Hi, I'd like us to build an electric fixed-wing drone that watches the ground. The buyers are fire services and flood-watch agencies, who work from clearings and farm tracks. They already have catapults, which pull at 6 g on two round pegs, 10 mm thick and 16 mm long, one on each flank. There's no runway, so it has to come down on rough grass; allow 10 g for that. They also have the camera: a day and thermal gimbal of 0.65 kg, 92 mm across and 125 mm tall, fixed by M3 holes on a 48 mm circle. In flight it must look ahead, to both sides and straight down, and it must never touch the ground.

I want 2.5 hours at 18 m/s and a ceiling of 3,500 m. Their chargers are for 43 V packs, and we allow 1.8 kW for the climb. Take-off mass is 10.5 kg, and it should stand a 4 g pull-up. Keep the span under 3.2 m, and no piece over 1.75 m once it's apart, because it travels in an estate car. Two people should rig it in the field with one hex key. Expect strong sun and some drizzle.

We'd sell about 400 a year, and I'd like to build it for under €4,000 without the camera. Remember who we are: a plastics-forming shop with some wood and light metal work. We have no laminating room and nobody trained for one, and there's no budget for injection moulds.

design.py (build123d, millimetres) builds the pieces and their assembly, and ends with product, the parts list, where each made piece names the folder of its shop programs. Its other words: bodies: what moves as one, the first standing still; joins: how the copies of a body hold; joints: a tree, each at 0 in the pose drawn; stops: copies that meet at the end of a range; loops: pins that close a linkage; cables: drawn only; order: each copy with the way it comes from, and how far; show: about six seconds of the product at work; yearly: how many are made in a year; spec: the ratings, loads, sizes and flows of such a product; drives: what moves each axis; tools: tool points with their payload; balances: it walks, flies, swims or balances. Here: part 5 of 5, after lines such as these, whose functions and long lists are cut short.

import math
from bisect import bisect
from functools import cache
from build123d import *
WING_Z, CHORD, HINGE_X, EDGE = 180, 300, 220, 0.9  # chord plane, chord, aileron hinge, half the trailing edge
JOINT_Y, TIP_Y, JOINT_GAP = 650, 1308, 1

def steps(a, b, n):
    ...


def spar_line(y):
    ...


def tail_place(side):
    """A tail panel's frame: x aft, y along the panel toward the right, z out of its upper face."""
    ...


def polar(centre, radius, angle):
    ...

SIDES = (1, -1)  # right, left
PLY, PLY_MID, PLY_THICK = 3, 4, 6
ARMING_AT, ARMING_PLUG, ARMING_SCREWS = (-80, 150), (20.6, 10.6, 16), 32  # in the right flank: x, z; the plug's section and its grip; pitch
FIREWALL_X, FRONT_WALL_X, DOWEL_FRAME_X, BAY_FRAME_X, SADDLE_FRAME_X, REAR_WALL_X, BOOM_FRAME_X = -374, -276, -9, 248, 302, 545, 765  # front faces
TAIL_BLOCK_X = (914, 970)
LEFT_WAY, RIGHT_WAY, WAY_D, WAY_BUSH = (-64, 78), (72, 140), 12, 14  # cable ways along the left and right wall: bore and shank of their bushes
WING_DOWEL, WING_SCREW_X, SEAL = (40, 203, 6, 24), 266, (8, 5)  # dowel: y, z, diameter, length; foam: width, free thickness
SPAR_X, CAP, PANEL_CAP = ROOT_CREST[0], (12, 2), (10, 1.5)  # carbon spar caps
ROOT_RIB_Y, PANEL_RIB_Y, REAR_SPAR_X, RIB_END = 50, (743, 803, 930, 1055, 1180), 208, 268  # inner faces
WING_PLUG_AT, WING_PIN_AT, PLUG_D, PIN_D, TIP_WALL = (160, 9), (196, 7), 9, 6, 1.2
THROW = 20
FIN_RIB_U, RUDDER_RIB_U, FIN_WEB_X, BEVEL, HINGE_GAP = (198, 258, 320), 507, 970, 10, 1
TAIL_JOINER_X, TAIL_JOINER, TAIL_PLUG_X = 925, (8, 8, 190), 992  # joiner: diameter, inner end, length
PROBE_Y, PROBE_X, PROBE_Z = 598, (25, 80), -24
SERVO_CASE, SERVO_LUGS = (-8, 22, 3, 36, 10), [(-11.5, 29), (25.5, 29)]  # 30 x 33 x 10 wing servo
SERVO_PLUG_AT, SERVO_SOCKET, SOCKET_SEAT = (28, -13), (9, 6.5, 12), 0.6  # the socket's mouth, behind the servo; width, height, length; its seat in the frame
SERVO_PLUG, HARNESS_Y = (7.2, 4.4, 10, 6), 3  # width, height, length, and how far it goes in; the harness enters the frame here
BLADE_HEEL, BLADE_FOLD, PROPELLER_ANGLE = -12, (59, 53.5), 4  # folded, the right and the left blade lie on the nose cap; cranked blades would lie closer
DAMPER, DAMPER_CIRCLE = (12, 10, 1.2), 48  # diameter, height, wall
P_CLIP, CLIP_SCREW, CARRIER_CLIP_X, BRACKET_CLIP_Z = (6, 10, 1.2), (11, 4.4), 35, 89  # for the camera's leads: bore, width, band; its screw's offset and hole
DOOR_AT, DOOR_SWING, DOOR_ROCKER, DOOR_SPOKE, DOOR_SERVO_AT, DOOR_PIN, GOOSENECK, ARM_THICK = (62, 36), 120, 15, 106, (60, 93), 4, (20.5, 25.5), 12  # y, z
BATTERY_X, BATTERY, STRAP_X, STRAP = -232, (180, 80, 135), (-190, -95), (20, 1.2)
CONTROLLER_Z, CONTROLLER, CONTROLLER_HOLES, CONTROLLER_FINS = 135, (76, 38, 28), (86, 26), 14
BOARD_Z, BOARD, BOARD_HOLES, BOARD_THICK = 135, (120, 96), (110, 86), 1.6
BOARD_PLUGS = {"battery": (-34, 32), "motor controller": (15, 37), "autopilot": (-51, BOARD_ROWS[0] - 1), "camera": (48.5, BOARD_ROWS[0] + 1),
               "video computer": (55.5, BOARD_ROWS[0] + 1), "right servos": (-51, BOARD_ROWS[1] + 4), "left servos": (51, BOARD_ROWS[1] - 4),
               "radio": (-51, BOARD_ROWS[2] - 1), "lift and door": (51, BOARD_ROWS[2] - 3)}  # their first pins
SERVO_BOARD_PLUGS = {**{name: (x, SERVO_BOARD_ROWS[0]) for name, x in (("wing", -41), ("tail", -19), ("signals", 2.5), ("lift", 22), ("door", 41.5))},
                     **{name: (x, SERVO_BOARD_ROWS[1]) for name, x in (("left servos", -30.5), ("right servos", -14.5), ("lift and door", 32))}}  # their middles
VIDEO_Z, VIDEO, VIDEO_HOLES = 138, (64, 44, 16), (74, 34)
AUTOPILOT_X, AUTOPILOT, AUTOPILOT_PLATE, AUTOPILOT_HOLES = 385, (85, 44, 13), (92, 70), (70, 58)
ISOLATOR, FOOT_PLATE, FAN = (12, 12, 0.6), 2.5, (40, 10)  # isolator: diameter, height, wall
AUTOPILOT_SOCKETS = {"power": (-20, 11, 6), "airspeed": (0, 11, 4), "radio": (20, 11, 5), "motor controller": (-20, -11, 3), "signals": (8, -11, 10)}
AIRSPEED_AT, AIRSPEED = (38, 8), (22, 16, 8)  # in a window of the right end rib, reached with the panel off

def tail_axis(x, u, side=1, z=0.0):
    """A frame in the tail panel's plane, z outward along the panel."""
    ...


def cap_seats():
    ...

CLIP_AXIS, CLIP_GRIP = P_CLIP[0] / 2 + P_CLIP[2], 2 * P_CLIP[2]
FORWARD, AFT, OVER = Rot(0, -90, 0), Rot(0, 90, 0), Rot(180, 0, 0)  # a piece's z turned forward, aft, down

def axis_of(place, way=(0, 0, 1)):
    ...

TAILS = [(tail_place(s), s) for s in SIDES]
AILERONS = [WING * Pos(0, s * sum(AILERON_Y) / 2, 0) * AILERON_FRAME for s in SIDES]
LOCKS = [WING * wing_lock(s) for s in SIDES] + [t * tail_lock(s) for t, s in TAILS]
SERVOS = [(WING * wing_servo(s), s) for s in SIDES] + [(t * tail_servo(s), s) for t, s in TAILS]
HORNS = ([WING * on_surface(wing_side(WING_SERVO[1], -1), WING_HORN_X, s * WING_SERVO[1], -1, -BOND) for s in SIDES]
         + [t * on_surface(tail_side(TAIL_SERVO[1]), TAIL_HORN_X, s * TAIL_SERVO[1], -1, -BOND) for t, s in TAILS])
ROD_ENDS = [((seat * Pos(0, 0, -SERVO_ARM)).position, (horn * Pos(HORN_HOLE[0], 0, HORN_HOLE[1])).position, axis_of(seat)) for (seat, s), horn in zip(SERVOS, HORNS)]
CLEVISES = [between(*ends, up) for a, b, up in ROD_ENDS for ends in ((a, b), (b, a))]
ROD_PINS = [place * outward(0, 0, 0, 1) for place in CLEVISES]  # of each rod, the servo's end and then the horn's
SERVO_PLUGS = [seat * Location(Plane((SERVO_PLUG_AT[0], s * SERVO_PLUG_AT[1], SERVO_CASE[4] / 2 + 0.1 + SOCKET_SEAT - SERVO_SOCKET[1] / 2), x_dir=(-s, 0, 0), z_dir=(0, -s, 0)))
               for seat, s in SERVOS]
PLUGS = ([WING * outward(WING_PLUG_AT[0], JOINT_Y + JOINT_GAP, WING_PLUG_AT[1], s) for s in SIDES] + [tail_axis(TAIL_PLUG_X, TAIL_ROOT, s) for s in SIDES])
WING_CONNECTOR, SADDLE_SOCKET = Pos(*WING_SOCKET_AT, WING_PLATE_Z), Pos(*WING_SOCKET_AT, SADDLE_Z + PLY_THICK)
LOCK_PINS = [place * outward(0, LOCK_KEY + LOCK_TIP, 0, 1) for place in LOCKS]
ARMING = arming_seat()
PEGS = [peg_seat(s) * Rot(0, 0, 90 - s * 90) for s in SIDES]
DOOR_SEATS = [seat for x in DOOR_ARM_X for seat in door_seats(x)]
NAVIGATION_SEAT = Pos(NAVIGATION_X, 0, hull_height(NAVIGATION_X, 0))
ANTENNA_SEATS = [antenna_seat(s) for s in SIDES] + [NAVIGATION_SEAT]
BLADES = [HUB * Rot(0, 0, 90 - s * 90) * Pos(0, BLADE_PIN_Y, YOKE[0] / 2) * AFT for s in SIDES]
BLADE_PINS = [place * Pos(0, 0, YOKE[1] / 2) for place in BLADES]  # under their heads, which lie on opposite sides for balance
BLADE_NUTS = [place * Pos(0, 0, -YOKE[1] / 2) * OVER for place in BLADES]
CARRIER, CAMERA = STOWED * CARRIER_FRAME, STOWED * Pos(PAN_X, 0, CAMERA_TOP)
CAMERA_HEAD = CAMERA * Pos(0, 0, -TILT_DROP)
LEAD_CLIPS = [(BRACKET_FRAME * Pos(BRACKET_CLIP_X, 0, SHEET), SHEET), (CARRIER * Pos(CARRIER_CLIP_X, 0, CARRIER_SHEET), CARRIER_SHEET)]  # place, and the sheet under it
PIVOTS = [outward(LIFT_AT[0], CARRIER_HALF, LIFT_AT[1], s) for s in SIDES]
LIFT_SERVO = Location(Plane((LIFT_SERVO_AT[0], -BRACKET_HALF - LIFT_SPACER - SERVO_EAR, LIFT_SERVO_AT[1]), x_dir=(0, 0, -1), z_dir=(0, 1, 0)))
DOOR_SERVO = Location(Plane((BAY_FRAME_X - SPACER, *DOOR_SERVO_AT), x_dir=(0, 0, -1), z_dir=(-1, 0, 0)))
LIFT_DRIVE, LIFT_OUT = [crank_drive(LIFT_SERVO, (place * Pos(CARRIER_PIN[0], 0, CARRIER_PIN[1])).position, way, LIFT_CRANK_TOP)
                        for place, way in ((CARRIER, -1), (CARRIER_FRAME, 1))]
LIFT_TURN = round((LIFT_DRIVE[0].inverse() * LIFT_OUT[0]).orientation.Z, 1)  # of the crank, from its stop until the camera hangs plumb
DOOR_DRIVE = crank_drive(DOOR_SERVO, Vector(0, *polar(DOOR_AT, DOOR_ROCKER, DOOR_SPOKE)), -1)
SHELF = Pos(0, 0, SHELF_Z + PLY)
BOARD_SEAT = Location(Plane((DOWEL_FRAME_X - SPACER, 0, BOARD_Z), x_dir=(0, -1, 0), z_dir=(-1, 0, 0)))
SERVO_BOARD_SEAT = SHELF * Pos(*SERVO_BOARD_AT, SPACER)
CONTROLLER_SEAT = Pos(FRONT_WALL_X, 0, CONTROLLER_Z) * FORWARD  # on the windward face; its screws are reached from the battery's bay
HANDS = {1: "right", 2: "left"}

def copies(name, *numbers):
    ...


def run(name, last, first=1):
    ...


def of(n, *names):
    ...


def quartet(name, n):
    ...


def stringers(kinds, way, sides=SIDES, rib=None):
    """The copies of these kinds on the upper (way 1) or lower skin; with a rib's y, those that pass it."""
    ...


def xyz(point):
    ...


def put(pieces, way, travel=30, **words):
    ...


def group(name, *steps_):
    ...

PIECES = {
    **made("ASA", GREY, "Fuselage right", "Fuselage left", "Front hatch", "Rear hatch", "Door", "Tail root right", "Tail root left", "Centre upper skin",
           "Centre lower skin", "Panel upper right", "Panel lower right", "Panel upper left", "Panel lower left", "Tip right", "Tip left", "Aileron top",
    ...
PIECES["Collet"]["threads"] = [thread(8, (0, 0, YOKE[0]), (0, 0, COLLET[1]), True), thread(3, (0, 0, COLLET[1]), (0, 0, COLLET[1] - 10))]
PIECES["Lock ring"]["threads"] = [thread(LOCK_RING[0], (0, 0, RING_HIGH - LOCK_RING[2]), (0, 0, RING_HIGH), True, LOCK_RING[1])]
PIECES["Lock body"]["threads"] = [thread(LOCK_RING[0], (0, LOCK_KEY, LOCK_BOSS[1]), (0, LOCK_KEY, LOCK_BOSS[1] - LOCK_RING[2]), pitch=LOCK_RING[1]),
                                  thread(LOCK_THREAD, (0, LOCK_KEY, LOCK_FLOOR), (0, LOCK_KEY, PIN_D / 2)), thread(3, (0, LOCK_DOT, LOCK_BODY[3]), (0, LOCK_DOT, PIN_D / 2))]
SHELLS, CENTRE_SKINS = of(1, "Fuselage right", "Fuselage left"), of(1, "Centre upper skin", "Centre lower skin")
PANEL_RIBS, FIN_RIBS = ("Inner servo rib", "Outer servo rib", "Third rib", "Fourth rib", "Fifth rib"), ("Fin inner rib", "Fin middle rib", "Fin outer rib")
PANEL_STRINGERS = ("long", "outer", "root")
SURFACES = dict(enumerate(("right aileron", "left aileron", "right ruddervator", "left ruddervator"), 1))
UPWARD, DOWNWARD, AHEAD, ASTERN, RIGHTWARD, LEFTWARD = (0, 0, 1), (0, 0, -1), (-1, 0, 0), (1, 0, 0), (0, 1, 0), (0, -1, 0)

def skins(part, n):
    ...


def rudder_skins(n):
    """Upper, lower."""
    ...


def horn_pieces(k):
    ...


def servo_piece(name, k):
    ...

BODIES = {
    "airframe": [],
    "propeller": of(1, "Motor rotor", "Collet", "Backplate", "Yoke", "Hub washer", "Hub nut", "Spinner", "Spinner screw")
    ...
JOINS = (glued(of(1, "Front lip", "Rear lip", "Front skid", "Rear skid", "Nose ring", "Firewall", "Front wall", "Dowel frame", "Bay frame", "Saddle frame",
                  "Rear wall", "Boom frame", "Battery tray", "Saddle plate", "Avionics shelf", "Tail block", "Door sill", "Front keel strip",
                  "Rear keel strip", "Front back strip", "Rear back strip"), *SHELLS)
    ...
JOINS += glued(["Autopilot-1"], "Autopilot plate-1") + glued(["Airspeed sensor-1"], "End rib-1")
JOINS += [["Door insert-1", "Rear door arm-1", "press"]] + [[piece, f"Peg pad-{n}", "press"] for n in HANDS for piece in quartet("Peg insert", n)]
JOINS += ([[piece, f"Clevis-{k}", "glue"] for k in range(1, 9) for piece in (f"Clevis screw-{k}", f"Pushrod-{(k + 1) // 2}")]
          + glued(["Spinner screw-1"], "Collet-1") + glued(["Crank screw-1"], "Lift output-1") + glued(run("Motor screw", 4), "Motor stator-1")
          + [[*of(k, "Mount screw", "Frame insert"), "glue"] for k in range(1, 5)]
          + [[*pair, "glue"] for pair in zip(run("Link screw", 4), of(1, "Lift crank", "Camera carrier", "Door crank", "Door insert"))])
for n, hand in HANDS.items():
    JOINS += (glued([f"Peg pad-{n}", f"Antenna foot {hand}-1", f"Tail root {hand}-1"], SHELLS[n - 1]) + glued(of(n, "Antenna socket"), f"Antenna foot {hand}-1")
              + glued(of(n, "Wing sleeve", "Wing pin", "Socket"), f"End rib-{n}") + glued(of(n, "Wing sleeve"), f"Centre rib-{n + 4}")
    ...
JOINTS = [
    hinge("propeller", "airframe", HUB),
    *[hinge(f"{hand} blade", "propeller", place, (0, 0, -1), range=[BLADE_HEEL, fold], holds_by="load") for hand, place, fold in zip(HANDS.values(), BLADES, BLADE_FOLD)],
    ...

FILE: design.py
LOOPS = ([{"between": [f"{name} rod", name], "at": xyz(b), "axis": xyz(axis_of(seat, RIGHTWARD))}
          for name, (a, b, up), (seat, s) in zip(SURFACES.values(), ROD_ENDS, SERVOS)]
         + [{"between": pair, "at": xyz(drive[2]), "axis": xyz(axis_of(drive[2]))}
            for pair, drive in ((["door link", "door"], DOOR_DRIVE), (["lift link", "camera lift"], LIFT_DRIVE))])
DRIVES = [
    {"joint": "propeller", "by": of(1, "Motor stator", "Motor rotor"), "rated": 1.6, "peak": 2.4, "speed": 38000},
    # 400 degrees a second at the servo; its rod gears it down by 1.9 to 2.5 to an aileron, by 1.2 to 1.3 to a ruddervator
    *[{"joint": name, "by": of(k, "Flight servo", "Flight servo arm"), "rated": peak / 2, "peak": peak, "speed": speed}
      for k, name in SURFACES.items() for peak, speed in [(1.7, 160) if k < 3 else (1.1, 300)]],
    {"joint": "door", "by": of(1, "Door servo", "Door crank"), "rated": 0.2, "peak": 0.35, "speed": 120},
    {"joint": "lift servo", "by": of(1, "Lift servo", "Lift output"), "rated": 1.6, "peak": 3.2, "speed": 50},
    {"joint": "camera pan", "by": of(1, "Camera base", "Camera fork"), "rated": 0.05, "peak": 0.08, "speed": 100},
    {"joint": "camera tilt", "by": of(1, "Camera fork", "Camera head"), "rated": 0.05, "peak": 0.08, "speed": 100},
]


def servo_steps(k):
    """A flight servo, its plug, its rod and its cover go into a closed panel from below."""
    below = SERVOS[k - 1][0] * OVER
    return [put(of(k, "Flight servo", "Flight servo arm"), below), put(copies("Servo screw", 2 * k - 1, 2 * k), below, 15),
            {"put": [f"Servo plug-{k}"], "path": [xyz(axis_of(SERVO_PLUGS[k - 1]) * (SERVO_PLUG[3] + 0.5)), xyz(axis_of(below) * 20)]},
            group(f"horn {k}", f"Horn-{k}", put(f"Rod bush-{k}", ROD_PINS[2 * k - 1] * OVER, 5)),
            put(f"@horn {k}", HORNS[k - 1]), put(horn_pieces(k)[2:], HORNS[k - 1], 12),
            group(f"rod {k}", f"Pushrod-{k}", *[put(f"Clevis-{j}", axis_of(CLEVISES[j - 1], AHEAD), 12) for j in (2 * k - 1, 2 * k)]), put(f"@rod {k}", below),
            *[put(f"Clevis screw-{j}", axis_of(CLEVISES[j - 1], RIGHTWARD), 8) for j in (2 * k - 1, 2 * k)],
            put(servo_piece("Servo cover", k), below), put(quartet("Cover screw", k), below, 15)]


def frame_steps(k):
    """The harness's socket is bonded into the servo's frame, and both go in before the upper skin."""
    return group(f"frame {k}", servo_piece("Servo frame", k), put(f"Servo socket-{k}", SERVOS[k - 1][0] * OVER, 15))


def panel_steps(n):
    out, (upper, lower), hinge_up = Vector(0, SIDES[n - 1], 0), skins("Panel", n), AILERONS[n - 1]
    return [group(f"aileron {n}", f"Aileron top-{n}", put(of(n, "Aileron hinge", "Aileron rib"), hinge_up * OVER), put(f"Aileron tray {HANDS[n]}-1", hinge_up * OVER)),
            group(f"panel {n}", lower, put([f"Panel cap-{n + 2}", f"Panel nose strip {HANDS[n]}-1"] + stringers(PANEL_STRINGERS, -1, [out.Y]), UPWARD),
                  put(f"Panel web-{n}", UPWARD),
                  put(of(n, "Tip rib", *PANEL_RIBS), UPWARD, 50),
                  put(f"Panel root rib-{n}", -out, 10), put(of(n, "Panel cap", "Rear spar"), UPWARD, 50), frame_steps(n), put(f"@frame {n}", UPWARD, 50),
                  put(f"Lock body-{n}", out, 10), put(f"Wing sleeve-{n + 2}", -out, 160),
                  put(f"Plug-{n}", -out), put(stringers(PANEL_STRINGERS, 1, [out.Y]), UPWARD), put(f"@aileron {n}", UPWARD), put(upper, UPWARD),
                  put(of(n, "Lock body screw"), LOCKS[n - 1], 10), put(f"Wing joiner-{n}", -out, 160),
                  put(copies("Tip pin", n, n + 2), out), put(f"Tip plug-{n}", out), put(f"Tip {HANDS[n]}-1", out), *servo_steps(n))]


def fin_steps(n):
    (place, s), (upper, lower) = TAILS[n - 1], skins("Fin", n)
    out = axis_of(place, (0, s, 0))
    return group(f"fin {n}", lower, put([f"Fin spar-{n + 2}", f"Fin nose strip-{n}"], place), put(of(n, "Fin root rib", *FIN_RIBS), place),
                 put(f"Fin web-{n}", place), frame_steps(n + 2), put(f"@frame {n + 2}", place), put(f"Lock body-{n + 2}", out, 10),
                 put(f"Tail sleeve-{n}", -out, 290), put(f"Plug-{n + 2}", -out), put(f"Rudder hinge-{n}", place), put(f"Rudder spar-{n + 2}", place * OVER),
                 put(rudder_skins(n)[1], place * OVER), put(of(n, "Fin spar", "Rudder spar"), place), put(of(n, "Rudder rib", "Horn rib"), place),
                 put(rudder_skins(n)[0], place), put(upper, place), put(f"Lock body screw-{n + 2}", LOCKS[n + 1], 10),
                 put(f"Tail joiner-{n}", -out, 160), *servo_steps(n + 2))


def link_steps(k, link, way):
    return [put(copies("Link bush", k, k + 1), way, 8), put(link, way, 8), put(copies("Link washer", k, k + 1), way, 8), put(copies("Link screw", k, k + 1), way, 10)]


def unit_steps(k, unit, way):
    return [put(quartet("Unit insert", k), -Vector(way), 10), put(f"{unit}-1", way), put(quartet("Unit screw", k), way)]


def clip_steps(k):
    place = LEAD_CLIPS[k - 1][0]
    return [put(f"Lead clip-{k}", place, 10), put(f"Clip screw-{k}", place, 15), put(f"Clip nut-{k}", place * OVER, 10)]


def shell_steps(n):
    inward = PEGS[n - 1] * OVER
    right_only = [put("Inlet screen-1", UPWARD, 15), put(of(1, "Arming socket", "Arming plug"), ARMING * OVER), put(run("Arming screw", 2), ARMING, 10)] * (n == 1)
    return [group(f"pad {n}", f"Peg pad-{n}", put(quartet("Peg insert", n), inward, 8)),
            group(f"shell {n}", SHELLS[n - 1], put(f"@pad {n}", inward), put(f"Antenna foot {HANDS[n]}-1", ANTENNA_SEATS[n - 1], 15),
                  put(f"Antenna socket-{n}", ANTENNA_SEATS[n - 1] * OVER, 20), put(f"Antenna nut-{n}", ANTENNA_SEATS[n - 1], 12),
                  put(f"Launch peg-{n}", PEGS[n - 1]), put(quartet("Peg screw", n), PEGS[n - 1], 15), *right_only)]


def hatch_steps(end, first):
    """The latched hatch is the jig that holds its lip in place."""
    return group(f"{end} hatch", f"{end} hatch-1", put(f"{end} lip-1", DOWNWARD, 15), *[put(of(k, "Latch case", "Latch bolt"), DOWNWARD, 15) for k in (first, first + 1)])


WING_LEAN = 4.3  # the wing goes on nose first, at this angle
ORDER = [
    group("shelf", "Avionics shelf-1", put(run("Damper insert", 4) + run("Servo board insert", 5), DOWNWARD),
          put(run("Autopilot damper", 4) + run("Servo board spacer", 5), UPWARD), put("Servo board-1", UPWARD), put(run("Servo board screw", 5), UPWARD),
          *unit_steps(2, "Radio", UPWARD), put("Autopilot plate-1", UPWARD), put(run("Plate screw", 4), UPWARD), put("Autopilot-1", UPWARD)),
    group("camera", "Camera carrier-1", put("Pivot bush-1", PIVOTS[0], 8), put("Pivot bush-2", PIVOTS[1], 8), put(run("Snubber grommet", 4), CAMERA, 10), *clip_steps(2),
          group("gimbal", {"put": of(1, "Camera base", "Camera fork", "Camera head", "Day window", "Thermal window") + run("Small window", 2)},
                put(run("Camera damper", 4) + run("Snubber", 4), CAMERA)),
          put("@gimbal", CAMERA * OVER), put(run("Damper screw", 4) + run("Snubber washer", 4), CAMERA, 10), put(run("Snubber screw", 4), CAMERA)),
    group("bay", "Bay frame-1", put(run("Frame insert", 8, 5) + run("Cable bush", 4, 3), ASTERN), put(run("Servo spacer", 4), AHEAD),
          put(of(1, "Door servo", "Door crank"), AHEAD, 40), put(run("Door servo screw", 4), AHEAD),
          group("rear arm", "Rear door arm-1", put("Door insert-1", AHEAD, 8)), put("Door pin-2", AHEAD), put("@rear arm", AHEAD),
          *link_steps(3, "Link-2", AHEAD),
          group("bracket", "Camera bracket-1", put(run("Standoff", 4), RIGHTWARD, 15), put("Lift stop-1", ASTERN, 15), put("Crank bush-1", RIGHTWARD, 15),
                put("Crank nut-1", LEFTWARD, 20), put("Lift crank-1", RIGHTWARD, 15), put(of(1, "Lift servo", "Lift output"), LEFTWARD, 20),
                put("Crank screw-1", RIGHTWARD, 20), put(run("Lift servo screw", 4), LEFTWARD, 12), *clip_steps(1)),
          put("@bracket", AHEAD, 60), put(run("Bracket screw", 4), AHEAD, 12), put("@camera", AHEAD, 60), *[put(f"Pivot pin-{n}", PIVOTS[n - 1], 10) for n in HANDS],
          *[put(f"Pivot clip-{n}", AHEAD, 12) for n in HANDS], *link_steps(1, "Link-1", RIGHTWARD)),
    group("frames", "Dowel frame-1", put(run("Cable bush", 2) + run("Dowel bush", 2) + ["Door pin-1"], ASTERN), put("Front door arm-1", ASTERN),
          put(run("Board spacer", 4), AHEAD), put("Power board-1", AHEAD), put(run("Board screw", 4), AHEAD), put("Saddle plate-1", ASTERN), put("@bay", ASTERN, 12),
          put(of(1, "Wing insert", "Door sill"), DOWNWARD), put(run("Saddle rail", 2) + ["Wing socket-1"], UPWARD),
          group("saddle frame", "Saddle frame-1", *unit_steps(1, "Video computer", ASTERN)), put("@saddle frame", ASTERN),
          put("@shelf", ASTERN), put("Rear wall-1", ASTERN), put("Battery tray-1", AHEAD), put(run("Battery stop", 2), UPWARD),
          group("front wall", "Front wall-1", put("Motor controller-1", AHEAD), put(run("Controller washer", 4), ASTERN), put(run("Controller screw", 4), ASTERN)),
          put("@front wall", AHEAD),
          put(of(1, "Front keel strip", "Rear keel strip"), DOWNWARD), put("Boom frame-1", UPWARD), put("Rear back strip-1", UPWARD), put("Navigation socket-1", DOWNWARD, 15)),
    *shell_steps(1), *shell_steps(2), group("firewall", "Firewall-1", put(run("Frame insert", 4), ASTERN)), hatch_steps("Front", 1), hatch_steps("Rear", 3),
    {"put": ["@shell 2"]}, put(of(1, "Tail block", "Nose ring", "Front back strip"), RIGHTWARD, 100),
    *[put(f"@{name}", RIGHTWARD, 100) for name in ("Front hatch", "Rear hatch", "firewall", "frames", "shell 1")],
    put(of(1, "Front skid", "Rear skid"), DOWNWARD), group("door", "Door-1", put("Door rib-1", UPWARD)), put("@door", DOWNWARD),
    *[put(f"Door screw-{k}", place, 12) for k, place in enumerate(DOOR_SEATS, 1)],
    put("Saddle seal-1", ASTERN), *[put(f"Tail root {hand}-1", PLUGS[n + 1]) for n, hand in HANDS.items()],
    *[put([f"Tail lock pin-{n}", f"Socket-{n + 2}"], PLUGS[n + 1], 40) for n in HANDS],
    group("motor", "Motor mount-1", put(of(1, "Motor stator", "Motor rotor"), AHEAD), put(run("Motor screw", 4), ASTERN)),
    put("@motor", AHEAD, 40), put(run("Mount screw", 4), AHEAD),
    put("Nose cap-1", AHEAD, 70), *[put(f"Cap screw-{k}", place, 12) for k, place in enumerate(cap_seats(), 1)],
    *[put(name, place, 12) for name, place in zip(run("Rod antenna", 2) + ["Navigation antenna-1"], ANTENNA_SEATS)],
    group("wing box", "Screw plate-1", put("Wing bush-1", UPWARD), put("Wing connector-1", DOWNWARD),
          *[put(f"Root rib-{n}", (0, s, 0), 10) for n, s in zip(HANDS, SIDES)],
          put("Dowel doubler-1", AHEAD), put("Front former-1", AHEAD), put(run("Wing dowel", 2), AHEAD)),
    group("centre wing", CENTRE_SKINS[1], put(run("Centre nose strip", 2) + ["Centre cap-2"] + stringers(["centre"], -1), UPWARD),
          put(of(1, "Centre web", "Centre rear spar"), UPWARD),
          put("@wing box", UPWARD, 60), put(run("Centre rib", 8), UPWARD, 60), *[put(f"End rib-{n}", (0, s, 0), 10) for n, s in zip(HANDS, SIDES)],
          put(of(1, "Centre cap", "Rear former"), UPWARD, 50),
          *[step for n, s in zip(HANDS, SIDES) for step in (put(of(n, "Wing sleeve", "Wing pin", "Socket"), (0, s, 0), 160), put(f"Lock pin-{n}", (0, -s, 0), 50),
                                                            put(f"Lock clip-{n}", axis_of(LOCK_PINS[n - 1], AHEAD), 12))],
          put(stringers(["centre"], 1), UPWARD), put(CENTRE_SKINS[0], UPWARD, 60),
          put("Airspeed sensor-1", RIGHTWARD, 15), put(run("Probe holder", 2), DOWNWARD), put(of(1, "Pitot tube", "Probe antenna"), AHEAD)),
    {"put": ["@centre wing"], "turn": {"at": [DOWEL_FRAME_X + PLY_THICK + 0.5, 0, WING_DOWEL[1]], "axis": [0, -1, 0], "angle": WING_LEAN},
     "path": [xyz(Rot(0, -WING_LEAN, 0) * Pos(10, 0, 0)), [0, 0, 70]]},
    put("Wing screw-1", UPWARD, 55),
    *[step for n, s in zip(HANDS, SIDES) for step in (*panel_steps(n), put(f"@panel {n}", (0, s, 0), 160), fin_steps(n), put(f"@fin {n}", PLUGS[n + 1], 50))],
    *[put(f"{name}-{k}", place, 12) for k, place in enumerate(LOCKS, 1) for name in ("Lock screw", "Lock ring")],
    put("Battery-1", UPWARD, 180, aside=dict.fromkeys(BODIES["front hatch"] + run("Latch bolt", 2), [0, 200, 100])),
    {"put": run("Strap", 2), "in_place": "threaded"},  # they are fixed to the tray beforehand, and only closed here
    put("Collet-1", AHEAD), put("Backplate-1", AHEAD, 45),
    group("blades", "Yoke-1", *[put(f"Blade-{n}", axis_of(BLADES[n - 1], RIGHTWARD), 15) for n in HANDS],
          *[put(f"{name}-{n}", places[n - 1], 25) for n in HANDS for name, places in (("Blade pin", BLADE_PINS), ("Blade washer", BLADE_NUTS), ("Blade nut", BLADE_NUTS))]),
    put("@blades", AHEAD), put("Hub washer-1", AHEAD), put("Hub nut-1", AHEAD), put("Spinner-1", AHEAD, 40), put("Spinner screw-1", AHEAD),
]


def cable(d, colour, *points):
    """Through points on the airframe, or (body, point)."""
    through = [list(p) if isinstance(p, tuple) and isinstance(p[0], str) else ["airframe", p] for p in points]
    return {"d": d, "finish": f"{colour} rubber", "through": [[body, xyz(p)] for body, p in through]}


def servo_lead(*points, position=False):
    """Minus, plus and signal side by side, and with position a fourth wire that reports where the servo stands."""
    colours = ("brown", "red", "orange", "white")[:3 + position]
    return [cable(1.2, colour, *[Vector(xyz(p)) + Vector(1, 1, 1) * 0.7 * (k - (len(colours) - 1) / 2) for p in points]) for k, colour in enumerate(colours)]


def from_board(plug, across, high):
    """A lead's first points, straight out of an upright plug."""
    return [BOARD_SEAT * Pos(*BOARD_PLUGS[plug]) * Pos(*across, BOARD_THICK + high + out) for out in (0, 7)]


def to_autopilot(socket):
    """A lead's last points, down into one of the autopilot's sockets."""
    x, y, _ = AUTOPILOT_SOCKETS[socket]
    return [SHELF * Pos(AUTOPILOT_X + x, y, ISOLATOR[1] + PLY + AUTOPILOT[2] + up) for up in (12, -4)]


def to_servo_board(plug, high, along=0):
    """A lead's last points, down into a plug of that height."""
    return [SERVO_BOARD_SEAT * Pos(*SERVO_BOARD_PLUGS[plug]) * Pos(along, 0, BOARD_THICK + high + out) for out in (10, 0)]


def along_wall(way, angle):
    """Through the holes in both walls of the camera bay, at that angle from their middle."""
    return [(x, *polar(way, WAY_D / 4, angle)) for x in steps(DOWEL_FRAME_X - 2, BAY_FRAME_X + PLY_THICK + 2, 9)]


def in_wing(x, z, y0, y1):
    return [(x, y, WING_Z + z) for y in steps(y0, y1, 8)]


def battery_lead(k, colour):
    """k is 0 for minus and 1 for plus."""
    y = -BOARD_PLUGS["battery"][0] - 10.9 * k
    return cable(4, colour, (BATTERY_X + BATTERY[0] - 14, y - 6, 201), (-62, y - 5, 214), (-44, y - 2, 221), (-27, y, 211), (-24, y, 191.5))


def from_motor_plug(k):
    """From the board, under the battery's leads to the right wall."""
    y = -BOARD_PLUGS["motor controller"][0] + 7.2 * k
    return [(-23, y, 187), (-25, y + 1, 201 - 2 * k), (-39 + 3 * k, y + 12, 203 - 3 * k), (-44 + 5 * k, 30, 184 + 2 * k)]


def at_controller(y, end):
    """Straight out of the controller's upper (end 1) or lower socket."""
    return [CONTROLLER_SEAT * Pos(end * (CONTROLLER[0] / 2 + out), y, (CONTROLLER[2] - CONTROLLER_FINS + 3) / 2) for out in (-2, 6)]


def to_controller(k):
    """Along the right wall, and through the front wall's window."""
    return [(-140, 55 + 5 * k, 92), (-215, 50 + 5 * k, 106), (-255, 47 + 5 * k, 116), (-274, 46 + 5 * k, 114), (-287, 42 + 5 * k, 102), (-288, 31 + 5 * k, 85 - k),
            (-286, 17 + k, 78 - 3 * k), (-285, 6.5 - 4 * k, 83 - 3 * k), *at_controller(4 - 5 * k, -1)[::-1]]


def at_arming(side):
    """Straight out of one of the arming socket's cups."""
    return [ARMING * Pos(side * ARMING_PLUG[0] / 4, 0, -deep) for deep in (20.6, 28)]


def camera_lead(side):
    """From the frame's window to the gimbal, in the middle plane and 22 clear of the linkage: through a clip on the bracket, in a loop under the hinge, and through a clip on the carrier."""
    y = side * 1.4
    through = lambda k: [LEAD_CLIPS[k][0] * Pos(way * P_CLIP[1] / 2, y, CLIP_AXIS) for way in SIDES]
    carried = [CARRIER * Pos(50, y, 12), *through(1), *[CARRIER * Pos(x, y, z) for x, z in ((14, 8), (3.5, 3), (0, -DAMPER[1]))]]
    return [(BAY_FRAME_X + 7, side * 3, 108), (BAY_FRAME_X - 2.5, y, 104), *through(0), (239, y, 69), (230, y, 57), *[("camera lift", p) for p in carried]]


def surface_leads(n, s):
    """From the wing's connector, and from the servo board, over each field joint to the socket in the servo's bay; then each servo's own lead, with slack, to its plug."""
    tail = lambda x, u, z=0: tail_place(s) * Pos(x, s * u, z)
    bay = lambda k, *points: [SERVOS[k][0] * Pos(x, s * y, z) for x, y, z in points]
    to_socket = lambda k: bay(k, (44, -20, 3), (42.5, -3, 2.5), (36, HARNESS_Y + 0.5, 2.5), (29.5, HARNESS_Y, 2.5)) + [SERVO_PLUGS[k] * Pos(0, 0, -SERVO_SOCKET[2])]
    own = lambda k: (bay(k, (7, -SERVO_CASE[3], 0), (11, -39.3, -0.5), (21, -39, -2), (29, -35, -2.5), (31.5, -28, -2), (29.5, -22, 1))
                     + [SERVO_PLUGS[k] * Pos(0, 0, SERVO_PLUG[2] - SERVO_PLUG[3])])
    return [*servo_lead(WING_CONNECTOR * Pos(-3, s * 3, 8), (256, 27 + 4 * s, 198), (235, 18 + 12 * s, 202), (205, 6 + 24 * s, 202), (176, s * 34, 197),
                        (165, s * 52, 193), *in_wing(166, 9, s * 76, s * 520), *in_wing(*WING_PLUG_AT, s * 580, s * (JOINT_Y - 14))),
            *servo_lead(PLUGS[n - 1] * Pos(0, 0, 10), (165, s * 680, 188), (190, s * 722, 187), (195, s * PANEL_RIB_Y[0], 187), *to_socket(n - 1)),
            *servo_lead(*to_servo_board("tail", 10, 5 * s)[::-1], (362 + 4 * s, -56, 150 - 2 * s), (432, 4 * s - 30, 156), (480, s * 10 - 4, 154), (REAR_WALL_X, s * 12, 156),
                        (650, s * 8, 160), (BOOM_FRAME_X, s * 6, 168), (860, s * 5, 176), *[(x, s * 4, 179) for x in steps(*TAIL_BLOCK_X, 2)],
                        (981, s * 6, 172), tail(TAIL_PLUG_X - 2, 20), PLUGS[n + 1] * Pos(0, 0, -JOINT_GAP - 14)),
            *servo_lead(PLUGS[n + 1] * Pos(0, 0, 10), tail(993, 80), tail(999, 170), tail(1000, FIN_RIB_U[0]), *to_socket(n + 1)),
            *servo_lead(*own(n - 1)), *servo_lead(*own(n + 1))]


# Rails. Battery: 12S, 36 to 50 V, 45 A, behind its own 60 A fuse and cut off by its anti-spark plug; through the power board's shunt and the arming plug in the
# right flank to the motor controller (60 A), which holds the phases to 40 A. With the arming plug pulled the propeller is dead and all else stays on.
# The controller reads the motor's index sensor, and parks the blades level for the landing.
# The board has six 5 A converters, each behind a fuse of its own, so that no fault takes a second rail:
#   5 V 1 A to the autopilot and, through it, the airspeed sensor;
#   7.4 V 3.8 A to the right and 7.4 V 3.8 A to the left aileron and ruddervator servo, both stalled; either side alone gives roll and pitch;
#   12 V 0.9 A to the radio; 12 V 2 A to camera and video computer; 12 V 4.2 A to lift and door servo, both stalled.
# The three servo rails end on the servo board: 7.4 V on two XT30 (15 A), 12 V on a VH plug (10 A) that fits neither. There each servo has a fuse of its own:
#   3 A for each flight servo (1.9 A stalled) and 1.5 A for the door (0.7 A), on XA plugs (3 A a pole); 5 A for the lift (3.5 A), on a VH plug.
#   Its outputs all differ in size. Only six pulses and two positions pass between it and the autopilot, which carries no servo current.
# Lift and door report their position: the lift moves only with the door open, the door only with the camera in.
# Cooling air comes in by two vents (400 mm2) for the motor, and through the chin inlet's screen (700 mm2 across the stream) for the controller's fan; it passes battery, boards and
# the fans of video computer and radio, and leaves under the boom (1600 mm2): 10 l/s at 18 m/s, which 300 W warm by 26 K. The controller then stays under 85 C on a 30 C day.
CABLES = [
    # battery, board, arming plug, motor controller; the three phases; the index sensor; the controller's signal
    battery_lead(0, "black"), battery_lead(1, "red"),
    cable(4, "black", *from_motor_plug(0), (-54, 50, 160), (-80, 50, 138), (-108, 51, 114), *to_controller(0)),
    cable(4, "red", *from_motor_plug(1), (-46, 52, 166), (-62, 56, 153), *at_arming(1)[::-1]),
    cable(4, "red", *at_arming(-1), (-96, 56, 142), (-113, 57, 118), *to_controller(1)),
    *[cable(d, colour, *at_controller(y, 1), (-290, y, 191), (-304, y, 194), (-320, y, 183), (-342, y, 164), (-368, y, 154.5 + high), (-379, y, 156 + high), (-383, y, 165.3 + high))
      for d, colour, y, high in ((3.5, "black", -4, 0), (3.5, "black", 0, 0), (3.5, "black", 4, 0), (2, "white", 8, 1.3))],
    cable(2, "white", *at_controller(-8, -1), (-285, -14, 83), (-286, -28, 87), (-284, -41, 104), (-274, -45, 113), (-255, -48, 110), (-215, -54, 92), (-140, -60, 80),
          (-40, -66, 77), *along_wall(LEFT_WAY, 216), (280, -66, 95), (304, -70, 126), (316, -68, 152), (340, -42, 164), (361, -16, 156), *to_autopilot("motor controller")),
    # the board's rails
    cable(3, "grey", *from_board("autopilot", (0, 3.75), 7), (-39, 59, 141), (-33, 69, 143), *along_wall(RIGHT_WAY, 90),
          (304, 66, 147), (338, 42, 162), (360, 17, 157), *to_autopilot("power")),
    cable(3.5, "red", *from_board("right servos", (0, -2.5), 10), (-43, 59, 127), (-35, 68, 136), *along_wall(RIGHT_WAY, 210),
          (304, 62, 141), (338, 40, 151), (348, 5, 155), (352, -31, 151), *to_servo_board("right servos", 14)),
    cable(2.5, "red", *from_board("radio", (0, 1.25), 7), (-41, 60, 112), (-36, 73, 131), *along_wall(RIGHT_WAY, 330),
          (304, 69, 134), (370, 60, 120), (432, 38, 118), (444, 18, 114), (455, 12, 113)),
    cable(3.5, "red", *from_board("left servos", (0, 2.5), 10), (-46, -56, 110), (-44, -61, 90), (-30, -63, 82), *along_wall(LEFT_WAY, 72),
          (266, -62, 85), (282, -61, 101), (304, -59, 132), (317, -52, 149), (332, -45, 149), *to_servo_board("left servos", 14)),
    cable(3, "red", *from_board("lift and door", (0, 2), 11), (-42, -60, 97), (-36, -66, 83), *along_wall(LEFT_WAY, 144),
          (280, -66, 102), (304, -66, 135), (335, -66, 159), (375, -54, 164), (396, -45, 152), *to_servo_board("lift and door", 16)),
    cable(2.5, "red", *from_board("camera", (0, 1.25), 7), (-45, -48, 128), (-48, -52, 96), (-36, -59, 79),
          *along_wall(LEFT_WAY, 0), (263, -58, 78), (273, -46, 83), (274, -24, 98), (266, -9, 107), *camera_lead(-1)),
    cable(2.5, "red", *from_board("video computer", (0, 1.25), 7), (-46, -62, 128), (-49, -65, 94), (-36, -63, 76), *along_wall(LEFT_WAY, 288),
          (282, -58, 96), (302, -55, 122), (313, -46, 134), (314, -30, VIDEO_Z)),
    # video from the camera and on to the radio; the radio's link to the autopilot
    cable(3, "blue", (314, 30, VIDEO_Z - 8), (313, 46, 128), (302, 55, 121), (284, 38, 112), (268, 11, 109), *camera_lead(1)),
    cable(3, "blue", (314, 30, VIDEO_Z + 6), (316, 46, 143), (335, 54, 136), (390, 50, 128), (432, 31, 126), (442, 12, 116), (455, 7, 113)),
    cable(2, "white", (455, -6, 113), (444, -4, 115), (440, 16, 136), (424, 22, 154), (409, 14, 152), *to_autopilot("radio")),
    # the autopilot's signals to the servo board; door and lift servo; the wing's harness, for the ailerons and for the airspeed sensor; the flight servos
    cable(3, "white", *to_autopilot("signals")[::-1], (390, -19, 154), (380, -40, 154), (372, -55, 141), *to_servo_board("signals", 7)),
    *servo_lead(DOOR_SERVO * Pos(-25, 0, -26.7), (280, 59, 122), (304, 56, 133), (336, 46, 146), (374, 24, 168), (400, -20, 169), (408, -52, 150),
                *to_servo_board("door", 10), position=True),
    *servo_lead(LIFT_SERVO * Pos(-18, -10, -10), (251, -69, 134), (280, -68, 140), (304, -68, 144), (345, -70, 152), (380, -63, 152), *to_servo_board("lift", 16), position=True),
    cable(4, "grey", SADDLE_SOCKET * Pos(-3, -2, -12), (264, 26, 144), (270, 10, 136), (282, -34, 139), (296, -53, 146), (312, -57, 149), (324, -58, 143),
          *to_servo_board("wing", 10)),

    cable(2.5, "grey", SADDLE_SOCKET * Pos(0, 3, -12), (269, 36, 145), (284, 49, 142), (304, 55, 150), (335, 38, 168), (372, 18, 162), (383, 12, 153), *to_autopilot("airspeed")),
    *[lead for n, s in zip(HANDS, SIDES) for lead in surface_leads(n, s)],
    # airspeed sensor; probe antenna and its way on to the radio; the pitot tube's two hoses; the antennas on the fuselage
    cable(2, "white", WING_CONNECTOR * Pos(1, 0, 8), (260, 28, 199), (235, 22, 203), (195, 20, 205), (150, 24, 200), (115, 22, 193), (SPAR_X, 22, 191), (55, 26, 193),
          (40, 50, 192), *in_wing(41, 9, 76, 560), (38, 615, 190), (36, JOINT_Y - 1 - AIRSPEED[2], 190)),
    cable(2, "black", WING_CONNECTOR * Pos(1, -5, 8), (260, 19, 199), (235, -2, 204), (195, -16, 205), (150, -24, 200), (115, -22, 193), (SPAR_X, -22, 191),
          (55, -26, 193), (40, -50, 192), *in_wing(41, 9, -76, -540), (46, -584, 188),
          (52.5, -PROBE_Y, 174), (52, -PROBE_Y, 162), (47, -PROBE_Y, WING_Z + PROBE_Z)),
    cable(2, "black", SADDLE_SOCKET * Pos(3, 0, -12), (272, 33, 148), (286, 54, 147), (304, 63, 152),
          (400, 46, 156), (500, 24, 142), (528, 10, 126), (524, 2, 114), (513, 0, 113)),
    *[cable(2.5, "white", (47, PROBE_Y + y, WING_Z + PROBE_Z), (52, PROBE_Y + y, 162), (52.5, PROBE_Y + y, 174), (50, 606 + y, 187 - y),
            (44, 622, 188 - 2 * y), (43, JOINT_Y - 1 - AIRSPEED[2], 188 - 2 * y)) for y in (-1.4, 1.4)],
    *[cable(2.5, "black", seat * Pos(0, 0, -12), seat * Pos(1, 0, -22), (478, s * 42, 150), (516, s * 28, 132), (530, s * 16, 118), (524, s * 10, 113), (513, s * 9, 113))
      for seat, s in zip(ANTENNA_SEATS, SIDES)],
    cable(2.5, "black", NAVIGATION_SEAT * Pos(0, 0, -12), (734, 0, 171), (715, 0, 165), (REAR_WALL_X, 0, 150),
          (480, 0, 147), (456, 0, 137), (446, 0, 126), SHELF * Pos(AUTOPILOT_X + AUTOPILOT[0] / 2 + 6, 0, ISOLATOR[1] + PLY + AUTOPILOT[2] / 2)),
]

product = {
    "name": "Electric V-tail camera aircraft", "yearly": 400, "balances": True,
    "pieces": PIECES, "bodies": BODIES, "joins": JOINS, "joints": JOINTS, "loops": LOOPS, "drives": DRIVES,
    "stops": [{"joint": f"{hand} blade", "at": at, "between": [f"Blade-{n}", other]}
              for n, hand in HANDS.items() for at, other in zip((BLADE_HEEL, BLADE_FOLD[n - 1]), ("Yoke-1", "Nose cap-1"))]
    + [{"joint": "door", "at": 0, "between": of(1, "Door", "Door sill")}, {"joint": "lift servo", "at": 0, "between": of(1, "Link", "Lift stop")}],
    "tools": [{"on": "Camera carrier-1", "at": xyz(CAMERA_HEAD), "payload_kg": 0.65}],
    "cables": CABLES, "order": ORDER,
    "show": [{"move": {"propeller": 720, "right aileron": THROW, "left aileron": -THROW, "door": DOOR_SWING}, "seconds": 1.3},
             {"move": {"propeller": 1440, "right aileron": -THROW, "left aileron": THROW, "right ruddervator": THROW,
                       "left ruddervator": THROW, "lift servo": LIFT_TURN}, "seconds": 1.3},
             {"move": {"propeller": 2160, "right aileron": 0, "left aileron": 0, "right ruddervator": -THROW, "camera pan": 150, "camera tilt": -45}, "seconds": 1.3},
             {"move": {"propeller": 2880, "right ruddervator": THROW, "left ruddervator": -THROW, "camera pan": -60, "camera tilt": -90}, "seconds": 1.3},
             {"move": {"propeller": 3600, "right ruddervator": 0, "left ruddervator": 0, "camera pan": 0, "camera tilt": 0}, "seconds": 1.3}],
    # 1800 W in the climb; the hours are those of the cruise, at about 310 W, or 350 W at the 11.9 kg reached
    "spec": {"grams": 10500, "size": [None, 2900, None], "volts": 43, "watts": 1800, "run_hours": 2.5,
             # an outer panel's lift at 4 g; a tail panel's at that speed with full ruddervator; the catapult at 6 g; the thrust
             "loads": [*[{"on": f"Panel web-{n}", "newtons": 95, "way": UPWARD, "at": [spar_line(950)[0], s * 950, WING_Z + 10]} for n, s in zip(HANDS, SIDES)],
                       *[{"on": f"Tail sleeve-{n}", "newtons": 42, "way": xyz(axis_of(t * OVER)), "at": xyz(tail_axis(TAIL_JOINER_X, 280, s))} for n, (t, s) in zip(HANDS, TAILS)],
                       *[{"on": piece, "newtons": 300, "way": AHEAD} for piece in run("Launch peg", 2)],
                       {"on": "Motor stator-1", "newtons": 70, "way": AHEAD}]},
}
